Hand-over note after the visit to a contract warehouse operator

They want a self-propelled pallet wrapping robot: it drives round the load and winds stretch film on it, so pallets stay where they stand. They run the machines themselves and pay for every repair. Their own fitters must change wearing parts on site with ordinary tools and catalogue spares.

- Loads stand on 1,200 x 800 pallets, 144 mm high, and reach 1,850 mm in all. Film must grip the pallet's top boards and come 50 mm over the load's top edge.
- Film rolls: 500 mm wide, 76 mm core, up to 250 mm across and 16 kg. One metre of film should cover at least 1.9 m of load. Light cartons must not be crushed, so the pull on the load must be adjustable.
- 40 pallets in an eight-hour shift, two minutes' wrapping each, then an overnight charge from 110 to 240 V. Supply 24 V, motors rated 780 W together.
- At least 0.9 m/s round the load, with 1,600 mm free on all sides.
- Doors are 2,500 mm high. Mass up to 400 kg. Their trucks lift it on forks of 100 x 40 mm.
- One person moves it between pallets. It must stand on a 6 degree ramp with a full roll at any height.
- If it runs into someone, it must stop before its hard parts reach them. A failed lift must not drop its load. EN 415-6 applies.
- Indoors, dry, dusty, 5 to 40 °C.

We expect to sell 150 a year at about EUR 12,000, so building one may cost EUR 6,000.

Our shop is that of any machinery builder: machining, welding, sheet and plate work, painting, plastics and assembly. Outside firms supply castings, mouldings, gears, springs, rubber, electronics and heat treatment.

## Design

**What the floor and the film ask for**

The load stands still, so everything that moves is mine to carry. The film's upper edge must reach 1,900 mm and its lower edge must start below 144. A roll 500 wide whose lower edge rests 97 above the floor, lifted by 1,500, covers up to 2,097. Doors of 2,500 let me use a plain fixed mast of 2,110. A folding or telescopic one would only add joints to repair.

The carriage must hang outside the mast to lay film on the load. It therefore hangs behind the body and tries to tip the machine backwards. I settle the layout on that.

**Keeping the nose down**

Three wheels stand on any floor: two at the rear near the mast, one at the front, 805 ahead. A full roll hangs 694 behind the rear axle and pulls with 16 x 9.81 x 0.694 = 109 N m. The two batteries, 76 kg together, go 585 ahead of the axle and give 436 N m against roll and carriage. I also need weight low and forward, so the deck is 12.7 mm plate: 56 kg that is structure and ballast at once. A thin floor with cast weights would weigh the same and need more pieces.

Even so I estimate that it rears at 1.7 m/s². The traction driver's ramp is set to 0.5 m/s² and reverse to 0.25 m/s. The brake is harsher: its 1,200 N on 400 kg make 3 m/s², so a stop in reverse can lift the nose. How far, on the level and on the ramp, has to be worked out before release. Two acetal skids under the mast land after about 4 degrees.

**Driving and finding the way**

A laser scanner with navigation could steer, but it would take a large bite out of EUR 6,000 and the fitters couldn't mend it. I let the pallet steer. A 300 mm air-tyred wheel on an arm of square tube runs along the pallet and turns the front fork, and a tension spring pulls it inward. An eye bolt sets the spring. I estimate 60 to 125 N at the feeler, to be tested. The fork swings 54 degrees inward and 36 outward on a 30 mm kingpin in two 6206 bearings, between rubber stops.

Driving the front wheel would put a motor and its cables on that light fork. I drive the rear axle, where the mast's weight gives grip. Two wheel motors would need two drivers and two brakes; one 400 W motor on a 30:1 differential transaxle needs one of each. At 400 kg, rolling takes about 120 N and speeding up at 0.5 m/s² another 200 N. The axle gives 30 N m rated on wheels of 100 mm radius, so 300 N, and 700 N at peak. At 100 rpm the speed is 1.05 m/s.

A tiller on the fork lets one person walk the robot to the next pallet, with hold-to-run buttons. A spring lifts it upright again.

**Stopping before the hard parts arrive**

The 4 N m brake acts through 30:1, so 1,200 N at the tyres. From 1.05 m/s at 400 kg that takes 0.5 x 400 x 1.05² / 1,200 = 0.18 m. Opening a switch adds 30 mm and closing the brake 45, so 260 in all. A polypropylene hoop stands 330 ahead of the fork's nose and folds meanwhile. It is cut from sheet and bent hot; a moulded bumper would need a tool that 150 a year doesn't repay. The long nose costs room round the pallet.

**Lifting the film**

A 1.5 m screw is dear, and a strap on a drum wears unseen. I use a closed 08B chain on 15-tooth sprockets. Carriage and full roll weigh about 70 kg, so 690 N. The 180 W worm gear motor gives 800 N rated at 95 mm/s, and the worm holds the load without a brake. Its free end has a hexagon, so a ratchet winds the carriage up without power.

If the chain goes slack, a sprung pawl swings into a rack of 25 mm pitch in the mast. A rack that began above the lower limit sensor would leave the lowest 122 mm of travel open. So it starts 382 above the floor, the sensor sits below it, and a flag on the chain anchor reaches down to the sensor. The trolley runs on four grooved acetal wheels between round rails. Under the carriage hangs a loose plate that presses on three safety edges, to protect feet.

The mast is a folded channel of 3 mm steel. An aluminium extrusion would look neat, but rails, rack and brackets weld straight into steel. A plate of 8 mm spreads the upper sprocket's pull.

**Stretching film without pulling on cartons**

A brake on the roll could stretch film, but the cartons would then feel the whole stretching force. Instead, two rubber-covered rollers geared 65 to 31 draw the film out 2.10 times inside the carriage. A 200 W motor gives the fast roller 4 N m, so 125 N at its surface, and up to 1.21 m/s of film, more than the driving speed. After them a sprung dancer roller sets the motor's speed, and a star knob sets its spring. The two small gears have hardened teeth.

A roll of 250 reaches 19 under the head, so it has to tilt in. The acetal hub is waisted for that.

**How 150 a year are made**

No piece gets a press tool or a mould. Body, mast, fork and carriage frame are mostly laser-cut S235, folded where needed, welded and painted. Covers and boxes are folded DC01 sheet. Roller rods and spacers are turned from free-cutting steel, the kingpin from S235, and the fork's pins, feeler axle and stretch shafts from C45. Springs are coiled to my drawings. Motors, floor and feeler wheels, bearings, PLC, safety controller and drivers are catalogue units. Large outer sheets have their edges brushed by hand, which costs time.

Fixed looms climb from the body to the control box in a trough inside the mast. An energy chain feeds the carriage through the mast's slot. A plug parts the batteries from the rest.

**Building and mending**

The body gets its transaxle and wheels first, then kingpin housing, fork, tiller, feeler and bumper. The mast is bolted on, then the lift fitted. The carriage is built on a bench and hung on the trolley with three M10 bolts, so a fitter can swap it whole once its two cables are undone. Its head stands on two dowels, 276 apart. Two round holes would need fitting on the welded posts, so one dowel has a slot that points at the other. Control box, looms and batteries follow. A hinged lid opens over the switchgear, and six bolts free the bonnet over the batteries.

**Check against the brief**

- Film height: between the limit sensors, 8 short of each end, the film spans about 105 to 2,089 against 144 and 1,900. Stretched film gets narrower, and 39 remain for that at the bottom; to be tested. If they aren't enough, reel and rollers must sit lower.
- Film gain: the gears give 2.10 against 1.9, so slip and the film's springing back may take 9% together; to be tested.
- Roll size: met, a 505 core ends 34 below the head, and a roll of 250 clears the nearest roller by about 10. Roll weight: the lift needs 690 N plus friction against 800 rated; to be tested. Adjustable pull: provided; its range is to be tested.
- Shift: 80 minutes at 49 A plus 6.7 hours at 5 A take 99 of 130 Ah; to be tested. Driving between pallets and the batteries' ageing have still to be counted in. The 15 A charger runs on 110 to 240 V and returns 99 Ah in 6.6 hours plus its final phase.
- Two minutes a pallet: not shown. At 1.05 m/s that is 126 m at most; the rounds that a load needs, and their length, have to be worked out.
- 24 V and 780 W (400 + 180 + 200): met.
- Speed: met on the straight, 1.05 against 0.9 m/s; corners to be tested.
- Room: I estimate 1,390 against 1,600 with the fixed hoop; to be tested, and again with the bumper that turns with the fork, which must also clear the pallet.
- Doors: met, 2,110 parked and 2,218 with the carriage up.
- Mass: to be tested. I aimed at 350 kg, but adding up the assemblies gives nearer 373 against 400, so the first one gets weighed.
- Forks: met, pockets are 120 x 44 clear, entered with the carriage raised.
- Ramp: I estimate a balance limit of 10 degrees against 6; to be tested. The brake holds 1,200 N against 400 x 9.81 x sin 6° = 410 N.
- Stopping: 260 against 330 by calculation straight ahead of the fork; to be tested. Missed in tight turns, where the fork's nose swings close to the hoop's side, at the feeler arm, which reaches out beside the hoop, and in reverse, where there is no bumper and only the low speed helps. Before release the fork needs a switched bumper that turns with it and stops the robot before nose, feeler arm or wheel arrives; at full lock the front runs 1 / cos 54° = 1.7 times as fast as the rear axle, so ahead of the nose it must fold by 30 + 1.7 x 230 = 421. Mast and carriage need switched soft edges behind, standing out past a full roll.
- Falling load: missed if the worm gear strips, because the chain still drags then and holds the pawl clear. With a slack chain the carriage drops one tooth, or from the lowest 29 mm of travel onto its buffers; to be tested. Before release falling speed must throw in a second pawl, whose trigger and place in the mast have to be worked out.
- EN 415-6: open until the misses in stopping and falling load are mended; then the machine has to be checked against it clause by clause.
- Moving by one person, dust and temperature: to be tested.
- Repair on site: to be tested. Catalogue spares are missed for guide wheels, drag washer, stretch rollers, gears and springs, which are made to drawing. Before release all of them must be chosen again from catalogues, keeping the film gain at 1.9 or more with slip counted.
- Cost: not costed; the parts list and the hours have to be priced against EUR 6,000. The feeler, the single transaxle and tool-free sheet work serve it.

None of the changes needed before release is in the model yet: it still has the fixed hoop, the single pawl and the parts made to drawing, and it lacks the soft edges behind.

One trade-off remains: the corner sensor must be reset by hand for other load sizes. If a limit sensor fails and the lift stalls, the mast's foot plate may be dented, or at the top its thin cap. That stays open: either the lift driver's current limit must keep the stall force below what both can bear, or both must be made stronger.

design.py (build123d, millimetres) builds the pieces and their assembly, and ends with product, the parts list, where each made piece names the folder of its shop programs. Its other words: bodies: what moves as one, the first standing still; joins: how the copies of a body hold; joints: a tree, each at 0 in the pose drawn; holds_by: the pair that keeps a setting, or hand, or load; stops: copies that meet at the end of a range; couples: gears, screws, belts and cables; rolls: how it runs on the floor; springs: their two ends; cables: drawn only; order: each copy with the way it comes from, and how far; show: about six seconds of the product at work; along: threaded on before the wire is fixed; bends: pressed aside as the other moves; in_place: wound, tied or threaded where it sits; yearly: how many are made in a year; spec: the ratings, loads, sizes and flows of such a product; turn: leaves its place by turning; drives: what moves each axis; tools: tool points with their payload. Part 1 of 6:

FILE: design.py
"""Self-propelled pallet wrapping robot, 24 V, with a powered pre-stretch carriage.

It drives along +y, the feeler stands out toward +x, and y = 0 is the mast's slotted face.
The plates of the body, the mast and the carriage share that datum; all else has its own.
"""
import math

from build123d import *


X, Y, Z = Vector(1, 0, 0), Vector(0, 1, 0), Vector(0, 0, 1)
CUT = Mode.SUBTRACT
STANDING = (Align.CENTER, Align.CENTER, Align.MIN)


def sin(degrees):
    return math.sin(math.radians(degrees))


def cos(degrees):
    return math.cos(math.radians(degrees))


def tan(degrees):
    return math.tan(math.radians(degrees))


def polar(radius, angle, centre=(0, 0)):
    return centre[0] + radius * cos(angle), centre[1] + radius * sin(angle)


def at(point, way=Z, across=None):
    """A place whose z axis points along way, and its x axis along across."""
    return Plane(point, x_dir=across, z_dir=way).location


# ---------------------------------------------------------------- stock and standard sizes
GA16, GA14, GA13, GA11 = 1.52, 1.9, 2.28, 3.04  # sheet
PL5, PL6, PL8, PL10, PL13 = 4.76, 6.35, 7.94, 9.53, 12.7  # plate
BEND_R = {GA16: 1.5, GA14: 2, GA13: 2.5, GA11: 3, PL5: 5, PL6: 8}  # inside radius of a fold
PITCH = {3: 0.5, 4: 0.7, 5: 0.8, 6: 1, 8: 1.25, 10: 1.5, 12: 1.75, 20: 2.5}
CLEAR = {3: 3.4, 4: 4.5, 5: 5.5, 6: 6.6, 8: 9, 10: 11, 20: 21}  # ISO 273, medium, but fine for M20
BEARINGS = {6001: (12, 28, 8), 6204: (20, 47, 14), 6206: (30, 62, 16), 6801: (12, 21, 5), 6802: (15, 24, 5)}
CLINCH = {3: 4.2, 4: 5.4, 5: 6.4, 6: 8.7}  # holes for self-clinching nuts
FIT_UP = 0.2  # gap at a welded joint
COAT_PLAY = 0.8  # between folded and coated pieces that go one into the other
LEAD_IN = 0.5
EDGE_BREAK = 0.3  # brushed onto the outer sheets that are too large for the tumbler
RING_GRIP = 0.01  # an outer ring that is pressed into its seat
STRIP_PITCH, STRIP_SEAT = 64, 6.4  # fixing screws of a terminal strip
WAY_D = 44  # holes for the looms, each with a grommet
WASHER_D, WASHER_T = 38.1, 6  # end washer on all shafts
M8_WASHER = (16, 8.4, 1.6)  # ISO 7089
SENSOR_D, SENSOR_L, SENSOR_GAP = 12, 45, 2  # inductive sensors, M12 x 1, set by their thread
VENT, VENT_PITCH = (5, 60), 15  # slots for air, too narrow for a finger
HOOK_PIN, HOOK_NECK, HOOK_GROOVE = (8, 25), (5.6, 4), 20  # bought pin for a spring's hook: its size, its neck, and the neck's middle from the driven end

# ---------------------------------------------------------------- body
BODY_X, FRONT_Y = 286, 1160  # half width
INNER_X = BODY_X - GA11
REAR_Y, CREASE_X, WING_ANGLE = 150, 198, 23
WING_Y = REAR_Y + (INNER_X - CREASE_X) * tan(WING_ANGLE)
REAR_IN = REAR_Y + PL5
SKIRT_Z, DECK_Z, TOP_Z = 228, 271, 632
DECK_TOP = DECK_Z + PL13
SLOPE_Y, SLOPE_ANGLE, SLOPE_L = 445, 13.5, 727  # the body falls away ahead of the lid
SLOPE = at((0, SLOPE_Y, TOP_Z), (0, sin(SLOPE_ANGLE), cos(SLOPE_ANGLE)), X)
RIM_W, RIM_RELIEF = 32, 9
BONNET_X, BONNET_H, BONNET_RELIEF = 250, 33, 2.5  # each wall stops so far short of the next
BONNET_BOLTS = [(x, s) for x in (-268, 268) for s in (70, 365, 660)]
POCKET_X, POCKET_Z, POCKET_END = 150, 220, 760  # takes a 100 x 40 fork
CHEEK_Z, CHEEK_END, CHEEK_NOSE = 25, 470, 150
LID_X, LID_Y, LID_H, LID_OPEN = 275, (215, 443), 36, 97
HATCH = (516, 190)  # opening under the lid
HINGE_X, HINGE_W, HINGE_PITCH, HINGE_REACH, HINGE_LEAF, HINGE_OFF = 222, 48, 28, 17, 5, 6.5
HINGE_Y, HINGE_Z = LID_Y[0] - HINGE_OFF, TOP_Z + HINGE_OFF
HINGE_SCREW_X = [side * HINGE_X + k * HINGE_PITCH / 2 for side in (-1, 1) for k in (-1, 1)]
BATTERY, BATTERY_X, BATTERY_Y = (176, 410, 220), 155, 875  # 12 V 130 Ah AGM
BATTERY_Z = DECK_TOP + GA14
POLE = (50, -170, 232)
CLAMP_Y, CLAMP_SIZE, TIE_X, TIE_L = 850, (400, 44, 20), 45, 250
CHARGER_AT, CONTACTOR_AT, FUSE_AT, PLUG_AT = (-160, 350), (80, 310), (210, 330), (-20, 410)
CHARGER_PITCH, CONTACTOR_PITCH, FUSE_PITCH, PLUG_PITCH, FOOT_T = 220, 76, 104, 20, 3
PLUG, PLUG_AHEAD = (47, 106, 21), 16  # plug and socket together, and their middle from the screws
DECK_SCREWS = [(x, y + k * pitch / 2) for (x, y), pitch in ((CHARGER_AT, CHARGER_PITCH), (CONTACTOR_AT, CONTACTOR_PITCH), (FUSE_AT, FUSE_PITCH)) for k in (-1, 1)]
PLUG_SCREWS = [(PLUG_AT[0] + k * PLUG_PITCH / 2, PLUG_AT[1]) for k in (-1, 1)]
DECK_WAY = (50, 460)  # cable way
JUNCTION_AT = (20, 470)  # terminal strip on the rear wall
INLET_AT, INLET_CUT = (330, 480), (27.5, 32)  # IEC C14 inlet in the left side
EARTH_AT = (-255, 285)  # earth screw in the deck
SIDE_VENTS = [(270 + k * VENT_PITCH, 575) for k in range(9)]  # the charger's heat and the batteries' gas leave here
FRONT_VENTS = [(k * VENT_PITCH, 335) for k in range(-7, 8)]

# ---------------------------------------------------------------- traction
AXLE_Y, WHEEL_D, WHEEL_W, WHEEL_X = 290, 200, 50, 233
AXLE_Z = WHEEL_D / 2
HUB_X, HUB_L, HALF_SHAFT_D = 210, 34, 25
AXLE_TUBE_D, AXLE_BOLT_Y = 42, 38
TRACTION_MOTOR = (100, 20)  # ahead of the axle, and above it
CHEEK_IN = CREASE_X - PL8
AXLE_FACE = CHEEK_IN - GA16  # a shim on each side, thinner or thicker as the welded body turns out

# ---------------------------------------------------------------- steering
KINGPIN_Y, LOCK_IN, LOCK_OUT = FRONT_Y - 65, 54, 36  # round a pallet the body keeps 150 off its corners; the bumper needs 1390 of room
STEER_RANGE = LOCK_IN + LOCK_OUT
HEADING = 90 - LOCK_IN
FORK = Location((0, KINGPIN_Y, 0), (0, 0, HEADING))  # x is where the front wheel rolls
FRONT_WHEEL_Z, FRONT_HUB_L, FORK_SHIM, PIN_D = 75, 60, 1, 20  # the shims beside the hub are chosen to suit the welded fork
FORK_GAP = FRONT_HUB_L + 2 * FORK_SHIM
FORK_OUT = FORK_GAP / 2 + PL10
CROWN_Z, CROWN_HALF, CROWN_R, LOBE_R, LOBE = 250, 44, 60, 150, (-130, -60)
CROWN_TOP = CROWN_Z + PL13
KING_STACK, KING_HOLE = 56, 55  # both bearings and their spacers; opening in the deck
KING_FLANGE, KING_BODY, KING_PCD = (114.3, 10), (76, 61), 95
KING_BOLTS = [polar(KING_PCD / 2, a, (0, KINGPIN_Y)) for a in (45, 135, 225, 315)]
BUFFER_D, BUFFER_H = 30, 20
LOCK_BUFFER_D, LOCK_BUFFER_H, LOCK_REACH, LOCK_DROP = 40, 40, 120, 22  # the inward stop catches the feeler when the tiller is let go; the fork has room to swing on into it
LUG_W, LUG_DROP = 40, 17
LOBE_EDGE = Location((0, KINGPIN_Y, 0), (0, 0, HEADING + LOBE[0]))
STEER_STOPS = [  # the crown's edges meet the buffers end on
    LOBE_EDGE * at((LOCK_REACH, -LOCK_BUFFER_H, DECK_Z - LOCK_DROP), Y, Z),
    Location((0, KINGPIN_Y, DECK_Z - LUG_DROP), (0, 0, HEADING + STEER_RANGE)) * at((80, CROWN_HALF + BUFFER_H, 0), -Y, Z),
]
CORNER_REACH, CORNER_SLOT, CORNER_RANGE = 85, 13, (5, 35)  # the corner sensor slides in a slot, between two nuts; its range is in degrees of steering
CORNER_SET = 20  # for standard pallets; 7 for the smallest loads, 12 for half pallets, 28 for long loads
CORNER_SENSOR = polar(CORNER_REACH, HEADING + LOBE[0] + CORNER_SET, (0, KINGPIN_Y))
DECK_CLIP, CROWN_CLIP, CLIP_REACH, CLIP_SEAT = (10, KINGPIN_Y - 205), (75, 20), 10.5, 2.6  # they hold the tiller's cable on each side of the kingpin
SPRING_ARM, SPRING_ANGLE, SPRING_ANCHOR = 105, -81, (119, KINGPIN_Y - 595)
DRAW_EYE, DRAW_EYE_L, DRAW_EYE_OUT = (20, 10, 12), 200, 35  # outside, bore, width; the spring is hooked on slack, and this bolt draws it up and sets its force
POST_PIN_D, POST_PIN_NECK, POST_PIN_OUT, POST_PIN_GROOVE = 15.875, 12.9, 45, 36
STEER_SPRING = (40, 5)  # outside diameter, wire; 21 to 56 N m, 60 to 125 N at the feeler
TILLER_X, TILLER_Z, TILLER_RANGE = 195, 170, 60
TILLER = FORK * Location((TILLER_X, 0, TILLER_Z))
TILLER_BOSS, TILLER_BOSS_L, BUSH_D = 38.1, FORK_GAP - 4, 23
TILLER_LOW, TILLER_CRANK, TILLER_HIGH = 355, 20, 520
GRIP_BORE = 21.6
HANDLE_D, HANDLE_WALL, HANDLE_L, HANDLE_DOWN = 22.225, 1.6, 300, 25
STATION_AT, STATION_PITCH, STATION_WAY, LEG_WAY = 410, 100, 10, 14
RIVET_NUT, RIVET_HEAD = 6, 0.5  # M4
TILLER_SPRING = (26, 3.5)  # brings the tiller back: 6 N m upright, 15 lowered, where its weight gives 10
TILLER_HOOK, TILLER_POST, TILLER_LUG_Y, TILLER_LUG_W = (-28, 45), (-20, 215), 6.5, 20  # the spring's pin, from the pivot; its post, in the fork
TILLER_SPRING_Y = TILLER_LUG_Y + PL6 - HOOK_GROOVE
TUBE, TUBE_WALL, TUBE_R = 31.75, 2.4, 3
TILLER_STOP_X, TILLER_STOP_Z, NUT_NOTCH = TILLER_X - TUBE / 2 - BUFFER_H, 252, (30, 26)  # the stop passes under the deck, and its nut lies in the crown's nose
REST_D, REST_REACH, FORK_NOSE = 15.875, 35, 255
REST_AT = polar(TUBE / 2 + REST_D / 2, -TILLER_RANGE, polar(REST_REACH, 90 - TILLER_RANGE, (TILLER_X, TILLER_Z)))

# ---------------------------------------------------------------- bumper
# From 1.05 m/s the robot stops in 260: 30 to open a switch, 45 until the brake has closed, and 185 under its 4 N m (1200 N at the tyres).
OVERTRAVEL = 330  # from the hoop's face to the fork's nose; the hoop folds that far under 190 N
HOOP_T, HOOP_Z, HOOP_START = 10, (32, 102), 625
HOOP_R = BODY_X + PL6
HOOP_CENTRE = KINGPIN_Y + FORK_NOSE + OVERTRAVEL - HOOP_R - HOOP_T
HANGER_W, HANGER_TOP, HANGER_SET = 70, 265, 50  # above the hoop the hanger steps back from the feeler arm
HOOP_HOLES = (5, 7)  # for the magnets' screws, and for its bolts
HOOP_BOLTS = [(HOOP_START + y, z) for y in (15, 55) for z in (58, 88)]
SHELF_Z, SHELF_W, SHELF_L = 36, 40, 505
SHELF_PLAY = 0.8  # to the hoop: more than plate, cut and coat scatter, less than the magnet's gap
SWITCH, SWITCH_PITCH, SWITCH_BACK = (26, 36, 13), 22, 19  # coded magnetic safety switch; its holes lie behind its face
MAGNET_T, MAGNET_GAP, MAGNET_UP = 13, 2, 1.5  # shut up to a gap of 5, open from 15; cornering lifts the hoop 1.3, any hit bows one leg further
BUMPER_SWITCH = (HOOP_R - MAGNET_T - MAGNET_GAP, 1100)
MAGNET_Z = SHELF_Z + PL6 + MAGNET_UP + SWITCH[2] / 2

# ---------------------------------------------------------------- feeler
ARM_Z, ARM_RISE = 128, 28
ARM_STUB, ARM_KINK = 433, 46
ARM_LOW, ARM_SLANT, ARM_TIP, ARM_AXLE = 202, 279, 178, 148
ARM_FLANGE, ARM_BOLTS = (90, 64), [(x, ARM_Z + z) for x in (-32, 32) for z in (-20, 20)]
STUB = FORK * at((0, -FORK_OUT - PL10, ARM_Z), Z, -Y)
STUB_L = ARM_STUB - FORK_OUT - PL10
LOW = STUB * Location((STUB_L, 0, 0), (0, 0, ARM_KINK))
SLANT = LOW * Location((ARM_LOW, 0, 0), (0, -ARM_RISE, 0))
TIP = SLANT * Location((ARM_SLANT, 0, 0), (0, ARM_RISE, 0))
FEELER_X, FEELER_Y, TIP_Z = (TIP * Pos(ARM_AXLE, 0, 0)).position
FEELER_D, FEELER_W, FEELER_RIM, FEELER_Z, FEELER_HUB = 300, 100, 180, 130, 88
FEELER_AXLE_D, FEELER_HEAD, FEELER_TOP = 20, (28.575, 12), 394
FEELER_HUB_Z = FEELER_Z - FEELER_HUB / 2

# ---------------------------------------------------------------- mast and lift
MAST_X, MAST_FOOT, MAST_TOP, LIP_W = 114, 55, 2110, 28
MAST_IN, WEB_IN, MAST_END = MAST_X - GA11, REAR_Y - GA11, MAST_TOP - 4
SLOT_W, NOTCH_X, NOTCH_H, CAP_H = 30, 57, 9, 22
STRIP_BOLT_X, STRIP_BOLT_Z, CAP_BOLT_Z = 99, range(160, 2063, 634), 2097
CAP_BOLT_X = 80  # on the mast's front
MAST_BOLTS = [(x, z) for x in (-68, 68) for z in (310, 510, 595)]
MAST_WAY = (-42, 548)  # cable way
TROUGH_X, TROUGH_Y, TROUGH_Z = -78, 94, (660, 1190)  # keeps the fixed looms apart from the energy chain
SKID, SKID_SEAT, SKIDS = (38.1, 30), (17, 8), [(x, 28) for x in (-70, 70)]  # they land at 4 degrees of rearing; the balance point is at 10
STROKE = 1500
RAIL_D, RAIL_Y = 15.875, 34
RAIL_X = MAST_IN - RAIL_D / 2
CHAIN_PITCH, CHAIN_LINKS, CHAIN_TEETH, CHAIN_Y = 12.7, 282, 15, 95  # 08B-1
CHAIN_X = CHAIN_PITCH / 2 / sin(180 / CHAIN_TEETH)
CHAIN_SPAN = (CHAIN_LINKS - CHAIN_TEETH) * CHAIN_PITCH / 2
IDLER_Z = 2052
DRIVE_Z = IDLER_Z - CHAIN_SPAN
SPROCKET_FACE, SPROCKET_BACK = CHAIN_Y - 3.6, CHAIN_Y + 24.4
GEARBOX_PILOT, GEARBOX_BOLTS = 60, [polar(37.5, a, (0, DRIVE_Z)) for a in (45, 135, 225, 315)]
IDLER_HUB, IDLER_BORE, IDLER_STUD_D, IDLER_TRAVEL = 18, 12, 31.75, 20
DRAW_Y, DRAW_Z, DRAW_LUG = 122, 2082, (40, 108)  # the chain's tensioner
DOUBLER_X, DOUBLER_Z = 102, (1995, 2085)  # leads the idler's moment into the mast's sides: 60 MPa under a full roll, 130 at the drive's peak
GUARD_X, GUARD_Y, GUARD_Z = (-46, 40), 66, (170, 1775)
GUARD_WING, GUARD_POSTS = (118, TROUGH_Z[0]), (190, 970, 1750)  # the wing keeps the looms off the chain
COUNTER_TIP = DRIVE_Z + 33.1 + SENSOR_GAP
COUNTER_Z, TAB_W = COUNTER_TIP + 18, 30

# ---------------------------------------------------------------- trolley
TROLLEY_X, TROLLEY_Y, TROLLEY_LIP = 88, 9, 54
TROLLEY_Z = (MAST_FOOT + BUFFER_H, MAST_TOP - GA14 - BUFFER_H - STROKE)
TROLLEY_BACK = TROLLEY_Y + PL6
TROLLEY_BUFFER_Y, TROLLEY_WAY_Z, TROLLEY_WAY_D = 40, 540, 22
GUIDE_SET = 3  # the left wheels' studs slide in slots, to take the play off the rails
TROLLEY_WINDOWS = [(x, z) for x in (-48, 48) for z in (230, 350)]
GUIDE_D, GUIDE_W, GUIDE_ROOT, GROOVE_R = 56, 24, 21, 8.1
GUIDE_X = RAIL_X - RAIL_D / 2 - GUIDE_ROOT - 0.1
GUIDES = [(x, z) for z in (TROLLEY_Z[0] + 55, TROLLEY_Z[1] - 55) for x in (-GUIDE_X, GUIDE_X)]
GUIDE_Y = RAIL_Y - GUIDE_W / 2
TONGUE_Z, TONGUE_END, LUG_END = (220, 510), -75, -25
TONGUE_BOLTS = [(-50, z) for z in (250, 365, 480)]
ANCHOR_X, ANCHOR_Z, ANCHOR_FLAG = (44, 108), (436, 508), (84, 337)  # the flag, from this x and down to this z, reaches past the rack to the lower limit sensor
COMB_Y, COMB_END, COMB_W, KEEPER_X = CHAIN_Y - PL6 / 2, 74, 60, 21
COMB_BOLTS, KEEPER_Z = [(64, -17), (64, 17)], (17, 44)
COMB_SEATS = [DRIVE_Z + k * CHAIN_PITCH for k in range(7, 12)]
COMB_Z = COMB_SEATS[2]
CHAIN_ROLLER, COMB_PLAY = 8.51, 0.3  # 08B-1; the comb hangs on the rollers, so its slots have their play below them
LIMIT_X, LIMIT_L, LIMIT_TAB, LIMIT_EARLY = 94, 30, 12, 8  # the anchor covers a limit sensor before the buffer lands
LIMITS = [at((LIMIT_X, COMB_Y + SENSOR_GAP, z), Y, X) for z in (ANCHOR_FLAG[1] + LIMIT_EARLY, ANCHOR_Z[1] + STROKE - LIMIT_EARLY)]

# ---------------------------------------------------------------- fall catch
# Comb, pawl and keeper rock on the upper comb bolt. The chain's pull (17 N m or more) holds the pawl clear;
# if the chain goes slack, the spring (1.5 N m) throws it into the rack; the carriage drops one tooth, or from its lowest 29 onto the buffers.
CATCH_AT, CATCH_ARM = (COMB_BOLTS[1][0], COMB_Z + COMB_BOLTS[1][1]), COMB_BOLTS[1][1] - COMB_BOLTS[0][1]
CATCH_SLEEVE, CATCH_HOLE, CATCH_FLOAT = 12.7, 17.5, 0.4  # the lower sleeve swings from side to side of the wide hole
CATCH_RANGE = 2 * math.degrees(math.asin((CATCH_HOLE - CATCH_SLEEVE) / 2 / CATCH_ARM))
PAWL_X, PAWL_TOE, PAWL_L = (44, 68), (77, 16), 110
CATCH_PINS, CATCH_SPRING = [(54, 398), (97, 496)], (12, 1.6)  # on the pawl, and on the anchor
RACK_X, RACK_Y, RACK_Z, RACK_PITCH, RACK_TEETH, RACK_LAND = (82, 94), 97.4, 382, 25, 59, 3  # x of tips and roots

# ---------------------------------------------------------------- energy chain
END_LINK, END_BORE, END_FLOOR, END_PITCH = (22.5, 15, 40), (16, 8), 5, 20  # an end link; the chain bends at R38, and is 940 long
LOOP_X, LOOP_R, FIXED_END_Z, MOVING_END_Z = -92, 38, 1190, 475
LOOP_Y = WEB_IN - 2 * LOOP_R - END_LINK[1]  # the moving end's seat
END_BRACKET_X = (-104, -72)

# ---------------------------------------------------------------- carriage
# The film passes inside the inlet roller, wraps the slow roller clockwise by 160 degrees and the fast one anticlockwise by 135,
# and goes round the back roller, the dancer and the outlet roller to the load. It is threaded as a rope, through gaps of 19 and more.
PLATE_TOP, PLATE_X, PLATE_Y, NOSE = 87, 166, (-317, -114), (56, -482)
PLATE_Z = PLATE_TOP - PL13
POST, POST_X, POST_Y = 38.1, 138, -146
BACK_Y = POST_Y + POST / 2
BACK_WINDOWS = [(x, z) for x in (-62, 62) for z in (220, 400)]
MOTOR_WAY, MOTOR_WAY_D = (30, 560), 14  # the film motor's cable passes the back plate
POST_DOWEL, POST_DOWEL_Y, POST_SLOT = (6, 12), -13, (9, 6.2)  # they locate the head on the posts; the right one stands in a slot that points at the left one
HEAD_X, HEAD_Y, HEAD_Z, HEAD_TOP = 162, (-298, -112), 634, 718
FLOOR_Z = HEAD_Z + GA11
COVER_PLAY, COVER_FRONT, COVER_SIDE = 2, 11, 20
COVER_SCREWS = [(y, 705) for y in (-275, -170)]
KNOB_X, STAR_X, KNOB_Z = (39, 77), 126, 685
FILM_D, FILM_L, CORE_D, CORE_BORE, CORE_L = 155, 500, 98, 76, 505
SPINDLE_AT, SPINDLE_D, SPINDLE_L = (0, -404), 22.225, 164
DRAG_D, DRAG_BORE, DRAG_T = 100, 60, 3  # spring and roll press on it: 0.9 N m empty, 2.9 full, about 20 N in the film
DRAG_SPRING, DRAG_SPRING_L, DRAG_SEAT, DRAG_SHIM = (32, 2.5), 21.5, 39, (35, 25, 1)  # 40 N
GRIP_RING, GRIP_GROOVE, GRIP_RING_Z = (70, 3), (70.6, 4), 10  # an O-ring in the hub takes the core along
HUB_D, HUB_H, HUB_BORE, HUB_FLANGE = 75.5, 160, 22.5, (101.6, 5)  # for a 76 mm core
WAIST_Z, WAIST_HALF, WAIST_R = 82, 67, 200  # lets a roll of 250 tilt in under the head
WAIST_ROOT = HUB_D / 2 - WAIST_R + math.sqrt(WAIST_R**2 - WAIST_HALF**2)
REEL_Z = PLATE_TOP + DRAG_T
DRAG_SEAT_Z = PLATE_TOP + SPINDLE_L - DRAG_SPRING_L - DRAG_SHIM[2]
ROLLER_TOP = 612
BRIGHT_D, BRIGHT_WALL, BRIGHT_Z, ROD_D = 25.4, 3.18, 95, 14.287
BRIGHT_SEAT_Z = BRIGHT_Z + 2
IDLERS = [(-111, -283), (148, -213), (60, -180)]  # inlet, outlet, back
COLLAR_D, COLLAR_Z, ROD_TOP = 22.225, ROLLER_TOP + 1, ROLLER_TOP + 5  # the collar sits on the rod's end, clear of the upper bearing
JOURNAL_D, BEARING_FLOAT = BEARINGS[6801][0] - 0.02, 1  # g6: the upper bearing floats, the lower one locates the roller
STRETCH_D, SLEEVE_BORE, STRETCH_TUBE, STRETCH_WALL, STRETCH_Z = 64, 54.1, 53.975, 4.76, 92
STUB_D, STUB_H, PLUG_L = 28, 7, 30
MODULE, BACKLASH, SLOW_TEETH, FAST_TEETH, MOTOR_TEETH = 2, 0.16, 65, 31, 26  # 110 % pre-stretch; greased; the two small gears have hardened teeth, and the flanks carry 280 MPa, 380 at the drive's peak
SLOW_AT, FAST_ANGLE, MOTOR_ANGLE = (-86, -224), -8, 34  # the motor stands under 4 from the fast roller: no finger goes in
FAST_AT = polar(MODULE * (SLOW_TEETH + FAST_TEETH) / 2, FAST_ANGLE, SLOW_AT)
MOTOR_AT = polar(MODULE * (SLOW_TEETH + MOTOR_TEETH) / 2, MOTOR_ANGLE, SLOW_AT)
GEAR_Z, GEAR_W, GEAR_PLAY, KEY_Z = 658, 16, 0.02, 662
GEAR_SEAT, GEAR_HUB, GEAR_FOOT = FLOOR_Z + BEARINGS[6204][2], 36, (28.5, 1)  # the foot bears on the inner ring only
CARRIER_D, CARRIER_H, CARRIER_PCD, CARRIER_HOLE = 76.2, 17, 63, 41
CARRIER_SCREWS = [polar(CARRIER_PCD / 2, a) for a in (90, 210, 330)]
CARRIER_DOWEL, CARRIER_DOWELS = (4, 12), [polar(CARRIER_PCD / 2, a) for a in (0, 180)]  # they fix the gears' centres
DOWEL_SLOT = (6, 4.2)  # in the head: one dowel of each carrier stands in a reamed hole, the other in this slot, which points at it
MOTOR_D, MOTOR_PILOT, MOTOR_SHAFT, PINION_Z, SET_SCREW_Z = 63, 40, 16, 643, 650
MOTOR_SCREWS = [polar(26, a) for a in (80, 170, 260, 350)]
SHIELD_X, SHIELD_Y, SHIELD_Z = 94, -152, (PLATE_TOP + 4, HEAD_Z - 4)  # a duct in the corner of post and back plate
PIVOT_AT, LEVER_L, LEVER_ANGLE, LEVER_W, LEVER_Z, DANCER_RANGE = (64, -268), 66, -13, 26, 620, 30
LINK_Z, DOWEL_D = PLATE_TOP + 0.8, 8  # the dancer's lower lever
DANCER_AT = polar(LEVER_L, LEVER_ANGLE, PIVOT_AT)
STOP_REACH, STOP_OFF = 48, (LEVER_W + ROD_D) / 2  # one stop stands between the lever's two arms
LEVER_SPREAD = DANCER_RANGE + 2 * math.degrees(math.atan(STOP_OFF / STOP_REACH))
DANCER_STOP = polar(STOP_OFF, LEVER_ANGLE + DANCER_RANGE + 90, polar(STOP_REACH, LEVER_ANGLE + DANCER_RANGE, PIVOT_AT))
PIVOT_FLANGE, PIVOT_BODY, PIVOT_TOP, PIVOT_HOLE = (47.625, 8), 31, 692, 21
PIVOT_SCREWS = [polar(19.5, a) for a in (90, 210, 330)]
CRANK_Z, CRANK_L, CRANK_ANGLE, CRANK_BORE, CRANK_FLAT = KNOB_Z + HOOK_GROOVE - PL6, 120, 58.5, 12, 4.5
CRANK_SHOULDER = CRANK_Z - 0.3  # the crank clamps spacer, sleeve and both inner rings
CRANK_AT = polar(CRANK_L, CRANK_ANGLE, PIVOT_AT)
EYE_Y, EYE_D, EYE_SHANK = -275, 4, 35  # the star knob draws the spring's anchor 12 further
DANCER_SPRING = (24, 2.8)  # 15 to 50 N in the film over the dancer's swing, 35 to 65 N with the knob wound in; 860 MPa in the hooks at most
DANCER_SENSOR = polar(36, 20, PIVOT_AT)
PHOTOCELL_AT, PHOTOCELL_D, PHOTOCELL_OUT = (-135, 682), 18, 9  # in the head's right side
HEAD_GLAND, TERMINAL_AT = (45, 680), (72, -160)
EDGE_WAY, EDGE_WAY_D = (106, -141), 10  # the safety edges' lead passes head and bottom plate

# ---------------------------------------------------------------- foot guard
# Nothing stands below the guard. An edge opens after 2 of squash and gives 9 more, until the washers land:
# the lift runs on 5 from full speed, and 1 from the 20 mm/s at which it comes down the last 150.
FOOT_GUARD_SCREWS, FOOT_GUARD_INSET = [(-60, SPINDLE_AT[1]), (60, SPINDLE_AT[1]), (-30, -152)], 10
GUARD_HOLE, GUARD_SINK, GUARD_HEAD = 8.6, (14, 8.2), 13  # the shoulder screws hang by their heads in drilled seats, and rise with the guard
GUARD_SHOULDER, GUARD_WASHER, GUARD_STANDOFF = 16, (12, 6.4, 1.6), (8.7, 14)
GUARD_SEAT_Z = PLATE_TOP - GUARD_SINK[1] - (GUARD_SINK[0] - GUARD_HEAD) / 2 / tan(59)
GUARD_NECK_Z = GUARD_SEAT_Z - GUARD_SHOULDER
FOOT_GUARD_Z = GUARD_NECK_Z - GUARD_WASHER[2] - GUARD_STANDOFF[1]
EDGE, EDGE_INSET = (180, 15, 25), 20  # safety edges along three sides: however the guard tilts, it presses one
FOOT_GUARD_TRAVEL = PLATE_Z - GUARD_NECK_Z

# ---------------------------------------------------------------- control box
BOX_DEPTH, BOX_Y, BOX_Z = 158, (20, 320), (1207, 1660)  # length along y
BOX_W, BOX_H = BOX_Y[1] - BOX_Y[0], BOX_Z[1] - BOX_Z[0]
BOX = at((-MAST_X, sum(BOX_Y) / 2, sum(BOX_Z) / 2), -X, -Y)  # seen from the panel: x to the right, y up
BOX_BOLTS = [(x, y) for x in (40, 110) for y in (-202, 202)]
BOX_WAY = (75, -165)  # cable way
PANEL_FACE, PANEL_LIP, PANEL_SCREW = 148, 28, 132
PANEL_SCREW_X = (-100, 100)
BOX_VENTS = [(k * VENT_PITCH, 70) for k in range(-7, 8)]  # in its underside, for air and the buzzer
SCREEN_AT, SCREEN_CUT = (0, 105), (192, 138)  # 7 inch touch screen
BUTTON_HOLE, BUTTONS_Y, BUTTONS_X = 22.3, -150, (-90, -30, 30)  # start, reset, release
STOP_AT, KEY_AT = (125, 96), (-150, 96)  # mushroom button and key switch on the box's front wall
CHASSIS, CHASSIS_Y, CHASSIS_H = (270, 310), 25, 18  # gear plate
CHASSIS_Z = GA16 + CHASSIS_H
DRIVER, DRIVER_PITCH, DRIVERS_X, DRIVERS_Y = (74, 96, 34), 108, (-88, 0, 88), 118
DRIVER_SCREWS = [(x, DRIVERS_Y + k * DRIVER_PITCH / 2) for x in DRIVERS_X for k in (-1, 1)]
DIN_Y, DIN_L, DIN_W, DIN_H = -4, 262, 35, 7.5  # EN 60715 top hat rail
PLC_X, SAFETY_X, TERMINALS_X = -55.5, 31, 86
POLES, POLE_PITCH, POLE_BAR, POLE_ROW = 12, 5.2, (3.6, 12), (68, 56)  # terminals of two decks: a pole's brass bar, and the row's height and depth
POLE_DECKS, POLE_PLUG = [(POLE_ROW[0], 0.65 * POLE_ROW[1]), (POLE_ROW[0] / 2, POLE_ROW[1])], 14  # each deck's height and depth; its plug's
DIN_SCREWS = [(k * 123, DIN_Y) for k in (-1, 1)]
FUSES_AT, FUSES, FUSES_PITCH, FUSES_STUD = (84, -92), (44, 64, 30), 78, (18, -12, 12)  # the drives' fuse block; its studs' place and height
FUSES_SCREWS = [(FUSES_AT[0] + k * FUSES_PITCH / 2, FUSES_AT[1]) for k in (-1, 1)]
PLATE_SCREWS = [*DRIVER_SCREWS, *FUSES_SCREWS, *DIN_SCREWS]
BOARD, BOARD_AT, BOARD_T, BOARD_R, BOARD_UP = (130, 60), (-30, -92), 1.6, 2, 8
BOARD_HOLES = [(x, y) for x in (-60, 0, 60) for y in (-25, 25)]
BOARD_SCREWS = [(BOARD_AT[0] + x, BOARD_AT[1] + y) for x, y in BOARD_HOLES]
BOARD_PLUGS = {"supply": (-50, -24), "controls": (-20, -24), "brake": (10, -24), "contactor": (42, -24), "safety": (-20, 24), "PLC": (38, 24)}


# ================================================================ features
def block(xs, ys, zs, mode=Mode.ADD):
    """A box between limits."""
    with Locations(tuple(sum(limits) / 2 for limits in (xs, ys, zs))):
        Box(*(abs(b - a) for a, b in (xs, ys, zs)), mode=mode)


def rod(d, length, z=0, mode=Mode.ADD):
    """A round step along z, from z upward."""
    with Locations((0, 0, z)):
        Cylinder(d / 2, length, align=STANDING, mode=mode)


def pins(d, length, spots, way=Z, mode=Mode.ADD):
    with Locations(*[at(spot, way) for spot in spots]):
        Cylinder(d / 2, length, align=STANDING, mode=mode)


def drill(d, depth, spots, way=Z):
    """Holes that start at the spots. One of a thread's nominal size is tapped."""
    pins(d, depth, spots, way, CUT)


def tap(d, depth, z, way):
    """A blind thread on the axis, from z up (1) or down (-1), with the core drill's run-out."""
    core, end = (d - PITCH[d]) / 2, depth + 3 * PITCH[d]
    section = [(0, 0), (d / 2, 0), (d / 2, depth), (core, depth), (core, end), (0, end + core / tan(59))]
    revolve(Plane.XZ * outline([(r, z + way * h) for r, h in section]), Axis.Z, mode=CUT)


def break_edges(*rims, size=LEAD_IN):
    """Chamfers the rims, each given as (diameter, z)."""
    rounds = edges().filter_by(GeomType.CIRCLE)
    chamfer([e for e in rounds if any(abs(2 * e.radius - d) < 0.01 and abs(e.arc_center.Z - z) < 0.01 for d, z in rims)], size)


def break_cut_edges(size):
    """Chamfers a sheet's outline and cut-outs on both its sides; round holes, and edges that close a corner, stay square."""
    if not size:
        return
    sheet, sides, rims = solid(), list(faces().sort_by(SortBy.AREA)[-2:]), []
    borders = [(face, set(face.edges())) for face in faces()]
    for face in sides:
        outer = set(face.outer_wire().edges())
        for edge in face.edges():
            beyond = next(other for other, border in borders if edge in border and other != face)
            normal, outward = face.normal_at(edge @ 0.5), beyond.normal_at(edge @ 0.5)
            if normal.dot(outward) > cos(1):  # the side runs on round a fold
                sides += [] if beyond in sides else [beyond]
            elif face.geom_type == GeomType.PLANE and not edge.is_closed:
                closes_corner = edge in outer and any(sheet.is_inside(edge @ u + (outward - normal) * k) for u in (0.3, 0.7) for k in (-0.5, 0.5))
                rims += [] if closes_corner else [edge]
    chamfer(rims, size)


def outline(points, radius=0):
    """A polygon; a point's third number, or else radius, rounds that corner."""
    with BuildSketch() as shape:
        with BuildLine():
            Polyline([p[:2] for p in points], close=True)
        make_face()
        for p in points:
            if r := (p[2] if len(p) > 2 else radius):
                fillet(shape.vertices().sort_by_distance((*p[:2], 0))[0], r)
    return shape.sketch


def slab(shape, thickness, plane=Plane.XY, mode=Mode.ADD):
    extrude(plane * shape, amount=thickness, dir=plane.z_dir, mode=mode)


def window(w, h, r, spots):
    with BuildSketch() as shape:
        with Locations(*spots):
            RectangleRounded(w, h, r)
    return shape.sketch


def along_y(y):
    """The plane across y whose sketch is (x, z); it extrudes toward -y."""
    return Plane.XZ.offset(-y)


def folded(points, t, r=None):
    """The section of a folded sheet that lies to the left of the line through the points."""
    r, line = r or BEND_R[t], [Vector(*p) for p in points]
    ways = [(b - a).normalized() for a, b in zip(line, line[1:])]
    near, far = [], []
    for p, before, after in zip(line, ways[:1] + ways, ways + ways[-1:]):
        turn = before.cross(after).Z
        q = p + Z.cross(before + after) * t / (1 + before.dot(after))
        radii = (0, 0) if abs(turn) < 1e-9 else (r + t, r) if turn > 0 else (r, r + t)
        near.append((p.X, p.Y, radii[0]))
        far.append((q.X, q.Y, radii[1]))
    return outline(near + far[::-1])


def tray(w, length, t, high_x, high_y, centre=(0, 0), z=0, up=1):
    """A floor with four walls folded up (1) or down (-1); the corners close to 0.25."""
    edge, place = BEND_R[t] + t, at((*centre, z), Z * up, X)
    with BuildPart() as box:
        slab(folded([(-w / 2, high_x), (-w / 2, 0), (w / 2, 0), (w / 2, high_x)], t), length - 2 * edge, along_y(length / 2 - edge))
        slab(folded([(-length / 2, high_y), (-length / 2, 0), (length / 2, 0), (length / 2, high_y)], t), w - 2 * edge, Plane.YZ.offset(edge - w / 2))
        for side in (-1, 1):
            block((side * w / 2, side * (w / 2 - t)), (-length / 2, length / 2), (edge, high_x))
            block((t + 0.25 - w / 2, w / 2 - t - 0.25), (side * length / 2, side * (length / 2 - t)), (edge, high_y))
    add(place * box.part)


def square_tube(length, start=(0, 0), end=(0, 0), size=TUBE):
    """Square tube along x; each end is sawn at (mitre, bevel)."""
    with BuildSketch() as section:
        RectangleRounded(size, size, TUBE_R)
        RectangleRounded(size - 2 * TUBE_WALL, size - 2 * TUBE_WALL, TUBE_R - TUBE_WALL, mode=CUT)
    slab(section.sketch, length + 2 * size, Plane.YZ.offset(-size))
    split(bisect_by=Plane((0, 0, 0), z_dir=(1, -tan(start[0]), -tan(start[1]))), keep=Keep.TOP)
    split(bisect_by=Plane((length, 0, 0), z_dir=(1, -tan(end[0]), -tan(end[1]))), keep=Keep.BOTTOM)


def keyway(shaft, width, depth, length, z):
    """A DIN 6885 A keyway in a shaft along z, on its +x side."""
    with BuildSketch() as slot:
        with Locations((0, z)):
            SlotOverall(length, width, rotation=90)
    slab(slot.sketch, 2 * depth, Plane.YZ.offset(shaft / 2 - depth), CUT)


# ================================================================ body
def make_deck(edge_break=EDGE_BREAK):
    crease, y = CREASE_X - PL5 * tan(WING_ANGLE / 2), REAR_IN + FIT_UP
    half = [(crease, y), (INNER_X, y + (INNER_X - crease) * tan(WING_ANGLE)), (INNER_X, FRONT_Y - GA11)]
    with BuildPart() as deck:
        slab(outline(half + [(-x, y) for x, y in half[::-1]]), PL13)
        drill(KING_HOLE, PL13, [(0, KINGPIN_Y)])
        drill(8, PL13, [*KING_BOLTS, (-TIE_X, CLAMP_Y), (TIE_X, CLAMP_Y)])
        drill(5, PL13, [*DECK_SCREWS, EARTH_AT])
        drill(4, PL13, [*PLUG_SCREWS, (DECK_CLIP[0] + CLIP_REACH, DECK_CLIP[1])])
        with BuildSketch():
            with BuildLine() as way:
                CenterArc((0, KINGPIN_Y), CORNER_REACH, HEADING + LOBE[0] + CORNER_RANGE[0], CORNER_RANGE[1] - CORNER_RANGE[0])
            SlotArc(way.edge(), CORNER_SLOT)
        extrude(amount=PL13, mode=CUT)
        drill(WAY_D, PL13, [DECK_WAY])
        break_cut_edges(edge_break)
    return deck.part


def make_rear_wall(edge_break=EDGE_BREAK):
    def through(d, spots):
        drill(d, PL5, [(x, REAR_Y, z) for x, z in spots], Y)

    with BuildPart() as wall:
        section = folded([(-INNER_X, WING_Y), (-CREASE_X, REAR_Y), (CREASE_X, REAR_Y), (INNER_X, WING_Y)], PL5)
        slab(section, TOP_Z - GA11 - DECK_Z, Plane.XY.offset(DECK_Z))
        through(CLEAR[10], MAST_BOLTS)
        through(CLEAR[6], GEARBOX_BOLTS)
        through(GEARBOX_PILOT + 0.5, [(0, DRIVE_Z)])
        through(WAY_D, [MAST_WAY])
        through(2.5, [(JUNCTION_AT[0] + k * STRIP_PITCH / 2, JUNCTION_AT[1]) for k in (-1, 1)])
        break_cut_edges(edge_break)
    return wall.part


def make_right_side(edge_break=EDGE_BREAK):
    rear, edge = WING_Y - 1, TOP_Z - RIM_RELIEF / cos(SLOPE_ANGLE)
    with BuildPart() as side:
        corners = [(rear, SKIRT_Z), (FRONT_Y, SKIRT_Z, 5), (FRONT_Y, edge - (FRONT_Y - SLOPE_Y) * tan(SLOPE_ANGLE)), (SLOPE_Y, edge), (SLOPE_Y, TOP_Z - GA11), (rear, TOP_Z - GA11)]
        slab(outline(corners), GA11, Plane.YZ.offset(INNER_X))
        rim = folded([(BODY_X, -2 * RIM_RELIEF), (BODY_X, 0), (BODY_X - RIM_W, 0)], GA11)
        slab(rim, SLOPE_L - 8, Plane(SLOPE * along_y(SLOPE_L).location))
        drill(CLINCH[6], GA11, [(SLOPE * Pos(x, s)).position for x, s in BONNET_BOLTS if x > 0], -Plane(SLOPE).z_dir)
        slab(window(*VENT, 2, SIDE_VENTS), GA11, Plane.YZ.offset(INNER_X), CUT)
        break_cut_edges(edge_break)
    return side.part


def make_left_side(edge_break=EDGE_BREAK):
    with BuildPart() as side:
        add(mirror(make_right_side(edge_break=0), Plane.YZ, mode=Mode.PRIVATE))
        slab(window(*INLET_CUT, 1.5, [INLET_AT]), GA11, Plane.YZ.offset(-BODY_X), CUT)
        break_cut_edges(edge_break)
    return side.part


def make_front_wall(edge_break=EDGE_BREAK):
    with BuildPart() as wall:
        block((-INNER_X, INNER_X), (FRONT_Y - GA11, FRONT_Y), (DECK_Z, TOP_Z - (FRONT_Y - SLOPE_Y) * tan(SLOPE_ANGLE) - 1))
        slab(window(*VENT, 2, FRONT_VENTS), GA11, along_y(FRONT_Y), CUT)
        break_cut_edges(edge_break)
    return wall.part


def make_top_plate(edge_break=EDGE_BREAK):
    half = [(CREASE_X, REAR_Y), (BODY_X, WING_Y), (BODY_X, SLOPE_Y)]
    with BuildPart() as plate:
        slab(outline(half + [(-x, y) for x, y in half[::-1]]), GA11)
        slab(window(*HATCH, 10, [(0, sum(LID_Y) / 2)]), GA11, mode=CUT)
        drill(CLINCH[5], GA11, [(x, HINGE_Y - HINGE_REACH) for x in HINGE_SCREW_X])
        break_cut_edges(edge_break)
    return plate.part


def make_fork_pocket(edge_break=EDGE_BREAK):
    half, high = (INNER_X - POCKET_X) / 2, DECK_Z - POCKET_Z
    with BuildPart() as pocket:
        slab(folded([(-half, high), (-half, 0), (half, 0), (half, high)], PL6), POCKET_END - WING_Y, along_y(POCKET_END - WING_Y))
        break_cut_edges(edge_break)
    return pocket.part


def make_apron(edge_break=EDGE_BREAK):
    half = [(CREASE_X, CHEEK_Z, 3), (CREASE_X, POCKET_Z), (POCKET_X - FIT_UP, POCKET_Z), (POCKET_X - FIT_UP, DECK_Z)]
    with BuildPart() as apron:
        slab(outline(half + [(-p[0], *p[1:]) for p in half[::-1]]), PL5, along_y(WING_Y + PL5))
        break_cut_edges(edge_break)
    return apron.part


def make_axle_cheek():
    with BuildPart() as cheek:
        corners = [(WING_Y + PL5, CHEEK_Z), (CHEEK_END - CHEEK_NOSE + 40, CHEEK_Z, 20), (CHEEK_END, CHEEK_NOSE, 20), (CHEEK_END, POCKET_Z), (WING_Y + PL5, POCKET_Z)]
        slab(outline(corners), PL8, Plane.YZ)
        with BuildSketch(Plane.YZ):  # the transaxle comes in from below
            with Locations((AXLE_Y, AXLE_Z / 2)):
                SlotCenterToCenter(AXLE_Z, AXLE_TUBE_D + 0.5, rotation=90)
        extrude(amount=PL8, mode=CUT)
        drill(CLEAR[10], PL8, [(0, AXLE_Y + k * AXLE_BOLT_Y, AXLE_Z) for k in (-1, 1)], X)
    return cheek.part


def make_axle_shim():
    """The axle is at its origin; it goes in from below."""
    with BuildPart() as shim:
        slab(window(2 * AXLE_BOLT_Y + 30, 62, 6, [(0, -6)]), GA16)
        with BuildSketch():
            with Locations((0, AXLE_TUBE_D / 2)):
                SlotCenterToCenter(AXLE_TUBE_D, AXLE_TUBE_D + 1, rotation=90)
        extrude(amount=GA16, mode=CUT)
        drill(CLEAR[10], GA16, [(k * AXLE_BOLT_Y, 0) for k in (-1, 1)])
    return shim.part


def make_lid(edge_break=EDGE_BREAK):
    with BuildPart() as lid:
        tray(2 * LID_X, LID_Y[1] - LID_Y[0], GA16, LID_H, LID_H, (0, sum(LID_Y) / 2), LID_H, -1)
        drill(CLINCH[5], GA16, [(x, LID_Y[0], HINGE_OFF + HINGE_REACH) for x in HINGE_SCREW_X], Y)
        break_cut_edges(edge_break)
    return lid.part


def make_bonnet(edge_break=EDGE_BREAK):
    lip, under, r, ends = BODY_X - 2, BONNET_H - GA16, BONNET_RELIEF, (4, SLOPE_L)
    with BuildPart() as bonnet:
        hat = folded([(-lip, 0), (-BONNET_X, 0), (-BONNET_X, under), (BONNET_X, under), (BONNET_X, 0), (lip, 0)], GA16)
        slab(hat, ends[1] - ends[0] - 2 * r, along_y(ends[1] - r))
        slab(folded([(ends[0], 1), (ends[0], under), (ends[1], under), (ends[1], 1)], GA16), 2 * (BONNET_X - r), Plane.YZ.offset(r - BONNET_X))
        drill(CLEAR[6] + 0.4, GA16, BONNET_BOLTS)
        break_cut_edges(edge_break)
    return bonnet.part


def make_battery_tray():
    room = 2 * (BEND_R[GA14] + GA14)
    with BuildPart() as pan:
        tray(BATTERY[0] + room, BATTERY[1] + room, GA14, 25, 25)
        slab(window(BATTERY[0] - 60, BATTERY[1] - 60, 15, [(0, 0)]), GA14, mode=CUT)
    return pan.part


def make_battery_clamp():
    length, width, high = CLAMP_SIZE
    with BuildPart() as clamp:
        slab(folded([(-width / 2, high), (-width / 2, 0), (width / 2, 0), (width / 2, high)], GA11), length, Plane.YZ.offset(-length / 2))
        drill(CLEAR[8], GA11, [(-TIE_X, 0), (TIE_X, 0)])
    return clamp.part


# ================================================================ bumper
def make_bumper_hanger():
    (low, high), front = HOOP_Z, HOOP_START + HANGER_W
    with BuildPart() as hanger:
        neck = [(front - HANGER_SET, high), (front - HANGER_SET, HANGER_TOP), (HOOP_START - HANGER_SET, HANGER_TOP), (HOOP_START - HANGER_SET, high)]
        slab(outline([(HOOP_START, low), (front, low), (front, high), *neck], 4), PL6, Plane.YZ)
        drill(6, PL6, [(0, y, z) for y, z in HOOP_BOLTS], X)
    return hanger.part


def make_switch_shelf(edge_break=EDGE_BREAK):
    """Lies along y from its hanger, with x = 0 on the hanger's inner face; its edge stops the hoop. It serves on either side."""
    edge, clear = PL6 - SHELF_PLAY, HANGER_W + 10
    with BuildPart() as shelf:
        slab(outline([(0, 0), (0, clear, 2), (edge, clear, 2), (edge, SHELF_L, 3), (-SHELF_W, SHELF_L, 8), (-SHELF_W, 0, 8)]), PL6)
        x, y = BUMPER_SWITCH[0] - SWITCH_BACK - BODY_X, BUMPER_SWITCH[1] - HOOP_START
        drill(4, PL6, [(x, y + k * SWITCH_PITCH / 2) for k in (-1, 1)])
        break_cut_edges(edge_break)
    return shelf.part


def make_bumper_hoop():
    with BuildPart() as hoop:
        with BuildSketch(Plane.XY.offset(HOOP_Z[0])):
            with Locations((0, HOOP_CENTRE)):
                Circle(HOOP_R + HOOP_T)
                Circle(HOOP_R, mode=CUT)
                Rectangle(3 * HOOP_R, 2 * HOOP_R, align=(Align.CENTER, Align.MAX), mode=CUT)
            with Locations(*[(side * (HOOP_R + HOOP_T / 2), HOOP_CENTRE) for side in (-1, 1)]):
                Rectangle(HOOP_T, HOOP_CENTRE - HOOP_START, align=(Align.CENTER, Align.MAX))
        extrude(amount=HOOP_Z[1] - HOOP_Z[0])
        drill(HOOP_HOLES[1], 4 * HOOP_R, [(-2 * HOOP_R, y, z) for y, z in HOOP_BOLTS], X)
        drill(HOOP_HOLES[0], 4 * HOOP_R, [(-2 * HOOP_R, BUMPER_SWITCH[1] + k * SWITCH_PITCH / 2, MAGNET_Z) for k in (-1, 1)], X)
    return hoop.part


def make_bumper_plate():
    with BuildPart() as plate:
        slab(window(HANGER_W, HOOP_Z[1] - HOOP_Z[0], 4, [(HOOP_START + HANGER_W / 2, sum(HOOP_Z) / 2)]), GA11, Plane.YZ)
        drill(CLEAR[6], GA11, [(0, y, z) for y, z in HOOP_BOLTS], X)
    return plate.part

# ================================================================ steering
def make_kingpin_housing():
    seat = BEARINGS[6206][1] - RING_GRIP
    with BuildPart() as housing:
        rod(*KING_FLANGE)
        rod(*KING_BODY)
        rod(KING_HOLE, KING_BODY[1], mode=CUT)
        rod(seat, KING_STACK, mode=CUT)  # N7, two 6206
        break_edges((seat, 0), KING_BODY, KING_FLANGE)
        drill(CLEAR[8], KING_FLANGE[1], [(x, y - KINGPIN_Y) for x, y in KING_BOLTS])
    return housing.part


def spacer(outside, bore, length):
    with BuildPart() as sleeve:
        rod(outside, length)
        rod(bore, length, mode=CUT)
        break_edges((outside, 0), (outside, length), size=0.3)
    return sleeve.part


def make_outer_spacer():
    return spacer(BEARINGS[6206][1] - 0.2, KING_HOLE, KING_STACK - 2 * BEARINGS[6206][2])


def make_inner_spacer():
    return spacer(38.1, BEARINGS[6206][0] + 0.3, KING_STACK - 2 * BEARINGS[6206][2])


def make_kingpin():
    """z = 0 on the fork's crown."""
    d, neck = BEARINGS[6206][0], DECK_TOP - CROWN_TOP
    top = neck + KING_STACK - 0.5
    with BuildPart() as pin:
        rod(d - FIT_UP, 10, -10)
        rod(38.1, neck)
        rod(d + 0.01, top - neck, neck)  # k6
        break_edges((d - FIT_UP, -10), (d + 0.01, top))
        tap(8, 17, top, -1)
    return pin.part


def make_end_washer():
    return spacer(WASHER_D, CLEAR[8], WASHER_T)


def make_fork_crown():
    nose = TILLER_STOP_X - PL10
    with BuildPart() as crown:
        with BuildSketch():
            Circle(LOBE_R)
            add(outline([(0, 0), *[polar(2 * LOBE_R, a) for a in LOBE]]), mode=Mode.INTERSECT)
            Circle(CROWN_R)
            add(outline([(0, -CROWN_HALF), (nose, -CROWN_HALF, 6), (nose, CROWN_HALF, 6), (0, CROWN_HALF)]))
            fillet([v for v in vertices() if abs(Vector(v).length - LOBE_R) < 0.01], 8)
            add(window(2 * NUT_NOTCH[0], NUT_NOTCH[1], 6, [(nose, 0)]), mode=CUT)
        extrude(amount=PL13)
        drill(BEARINGS[6206][0], PL13, [(0, 0)])
        drill(POST_PIN_D + FIT_UP, PL13, [polar(SPRING_ARM, SPRING_ANGLE)])
        drill(4, PL13, [(CROWN_CLIP[0], CROWN_CLIP[1] - CLIP_REACH)])
    return crown.part


def lug(hole, drop, past=LUG_DROP):
    """Hangs from a plate at +x; z = 0 is the face that it carries."""
    with BuildPart() as plate:
        slab(outline([(drop, -LUG_W / 2), (drop, LUG_W / 2), (-past, LUG_W / 2, 8), (-past, -LUG_W / 2, 8)]), PL10, Plane.XY.offset(-PL10))
        drill(hole, PL10, [(0, 0, -PL10)])
    return plate.part


def make_stop_lug():
    return lug(CLEAR[8], LUG_DROP)


def make_lock_lug():
    return lug(CLEAR[8], LOCK_DROP, LOCK_BUFFER_D / 2)


def make_tiller_stop():
    return lug(CLEAR[8], BUFFER_D / 2, BUFFER_D / 2)


def make_anchor_lug():
    return lug(CLEAR[10], DECK_Z - STEER_EYE.Z)


def make_fork_cheek(edge_break=EDGE_BREAK):
    low, high = TILLER_Z - 30, TILLER_Z + 35
    with BuildPart() as cheek:
        corners = [(-35, CROWN_Z), (-50, TILLER_Z, 20), (-50, 92, 20), (-20, 50, 15), (20, 50, 15), (75, low, 20), (FORK_NOSE, low, 15), (FORK_NOSE, high, 20), (150, high, 20), (110, CROWN_Z)]
        slab(outline(corners), PL10, along_y(PL10))
        drill(PIN_D, PL10, [(0, 0, FRONT_WHEEL_Z), (TILLER_X, 0, TILLER_Z)], Y)  # reamed in line
        drill(REST_D + FIT_UP, PL10, [(REST_AT[0], 0, REST_AT[1])], Y)
        drill(POST_PIN_D + FIT_UP, PL10, [(TILLER_POST[0], 0, TILLER_POST[1])], Y)
        drill(8, PL10, [(x, 0, z) for x, z in ARM_BOLTS], Y)
        break_cut_edges(edge_break)
    return cheek.part


def make_tiller_rest():
    with BuildPart() as rest:
        rod(REST_D, 2 * FORK_OUT)
    return rest.part


def make_fork_pin():
    """Axle of the front wheel, and pivot of the tiller."""
    length, d = 2 * FORK_OUT - 0.1, PIN_D - 0.04
    with BuildPart() as pin:
        rod(d, length)
        break_edges((d, 0), (d, length), size=1)
        tap(8, 17, 0, 1)
        tap(8, 17, length, -1)
    return pin.part


def make_spring_post():
    """z = 0 where it leaves its plate; the spring's hook lies in the groove."""
    with BuildPart() as post:
        rod(POST_PIN_D, POST_PIN_OUT + 10, -10)
        rod(POST_PIN_D, 6, POST_PIN_GROOVE - 3, CUT)
        rod(POST_PIN_NECK, 6, POST_PIN_GROOVE - 3)
        break_edges((POST_PIN_D, -10), (POST_PIN_D, POST_PIN_OUT))
    return post.part


def coil(size, length):
    """A tension spring; its length runs between the middles of the two hooks' wires."""
    outside, wire = size
    r = (outside - wire) / 2
    with BuildPart() as spring:
        rod(outside, length - 4 * r + wire, 2 * r - wire / 2)
        rod(outside - 2 * wire, length, mode=CUT)
        for z, way in ((r, Y), (length - r, -Y)):
            with BuildSketch(Plane.XY.offset(z)) as section:
                with Locations((r, 0)):
                    Circle(wire / 2 - 0.01)
            revolve(section.sketch, Axis((0, 0, z), way), 270)
        pins(0.9 * wire, r + wire / 4, [(-wire / 4, 0, z) for z in (2 * r, length - 2 * r)], X)
        block((-outside, outside), (-outside, outside), (0, length), Mode.INTERSECT)
    return spring.part


def between(a, b, past_a, past_b):
    """The two ends of a spring whose hooks lie so far behind a and b."""
    a, b = Vector(*a), Vector(*b)
    way = (b - a).normalized()
    return a - way * past_a, b + way * past_b


def behind_pin(neck, spring):
    return (neck + spring[1]) / 2


STEER_EYE = Vector(*SPRING_ANCHOR, CROWN_Z - POST_PIN_GROOVE)
STEER_HOOKS = between(STEER_EYE, (FORK * Pos(*polar(SPRING_ARM, SPRING_ANGLE), CROWN_Z - POST_PIN_GROOVE)).position, -1.25, behind_pin(POST_PIN_NECK, STEER_SPRING))
TILLER_HOOKS = between((FORK * Pos(TILLER_POST[0], TILLER_SPRING_Y, TILLER_POST[1])).position, (TILLER * Pos(TILLER_HOOK[0], TILLER_SPRING_Y, TILLER_HOOK[1])).position,
                       behind_pin(POST_PIN_NECK, TILLER_SPRING), behind_pin(HOOK_NECK[0], TILLER_SPRING))
CATCH_HOOKS = between(*[(x, y - HOOK_GROOVE, z) for (x, z), y in zip(CATCH_PINS, (COMB_Y + 2 * PL6, COMB_Y))], *[behind_pin(HOOK_NECK[0], CATCH_SPRING)] * 2)
DANCER_HOOKS = between((STAR_X, EYE_Y + EYE_D / 2, KNOB_Z), (*CRANK_AT, KNOB_Z), DANCER_SPRING[1] / 2 + 0.15, behind_pin(HOOK_NECK[0], DANCER_SPRING))


def make_steering_spring():
    return coil(STEER_SPRING, (STEER_HOOKS[1] - STEER_HOOKS[0]).length)


# ================================================================ tiller
def make_tiller_boss():
    with BuildPart() as boss:
        Box(TILLER_BOSS, TILLER_BOSS_L, TILLER_BOSS)
        drill(BUSH_D, TILLER_BOSS_L, [(0, -TILLER_BOSS_L / 2, 0)], Y)  # H7, two flanged bushes
    return boss.part


def make_tiller_leg():
    with BuildPart() as leg:
        square_tube(TILLER_LOW, end=(0, -TILLER_CRANK / 2))
        drill(STATION_WAY, TUBE / 2, [(LEG_WAY, 0, 0)])
    return leg.part


def make_tiller_lug():
    """Stands on the leg's rear face, with the tiller's pivot at the origin."""
    (x, z), half = TILLER_HOOK, TILLER_LUG_W / 2
    with BuildPart() as plate:
        slab(outline([(-TUBE / 2, z - half), (-TUBE / 2, z + half), (x - half, z + half, 8), (x - half, z - half, 8)]), PL6, along_y(PL6))
        drill(HOOK_PIN[0], PL6, [(x, 0, z)], Y)
    return plate.part


def make_tiller_spring():
    return coil(TILLER_SPRING, (TILLER_HOOKS[1] - TILLER_HOOKS[0]).length)
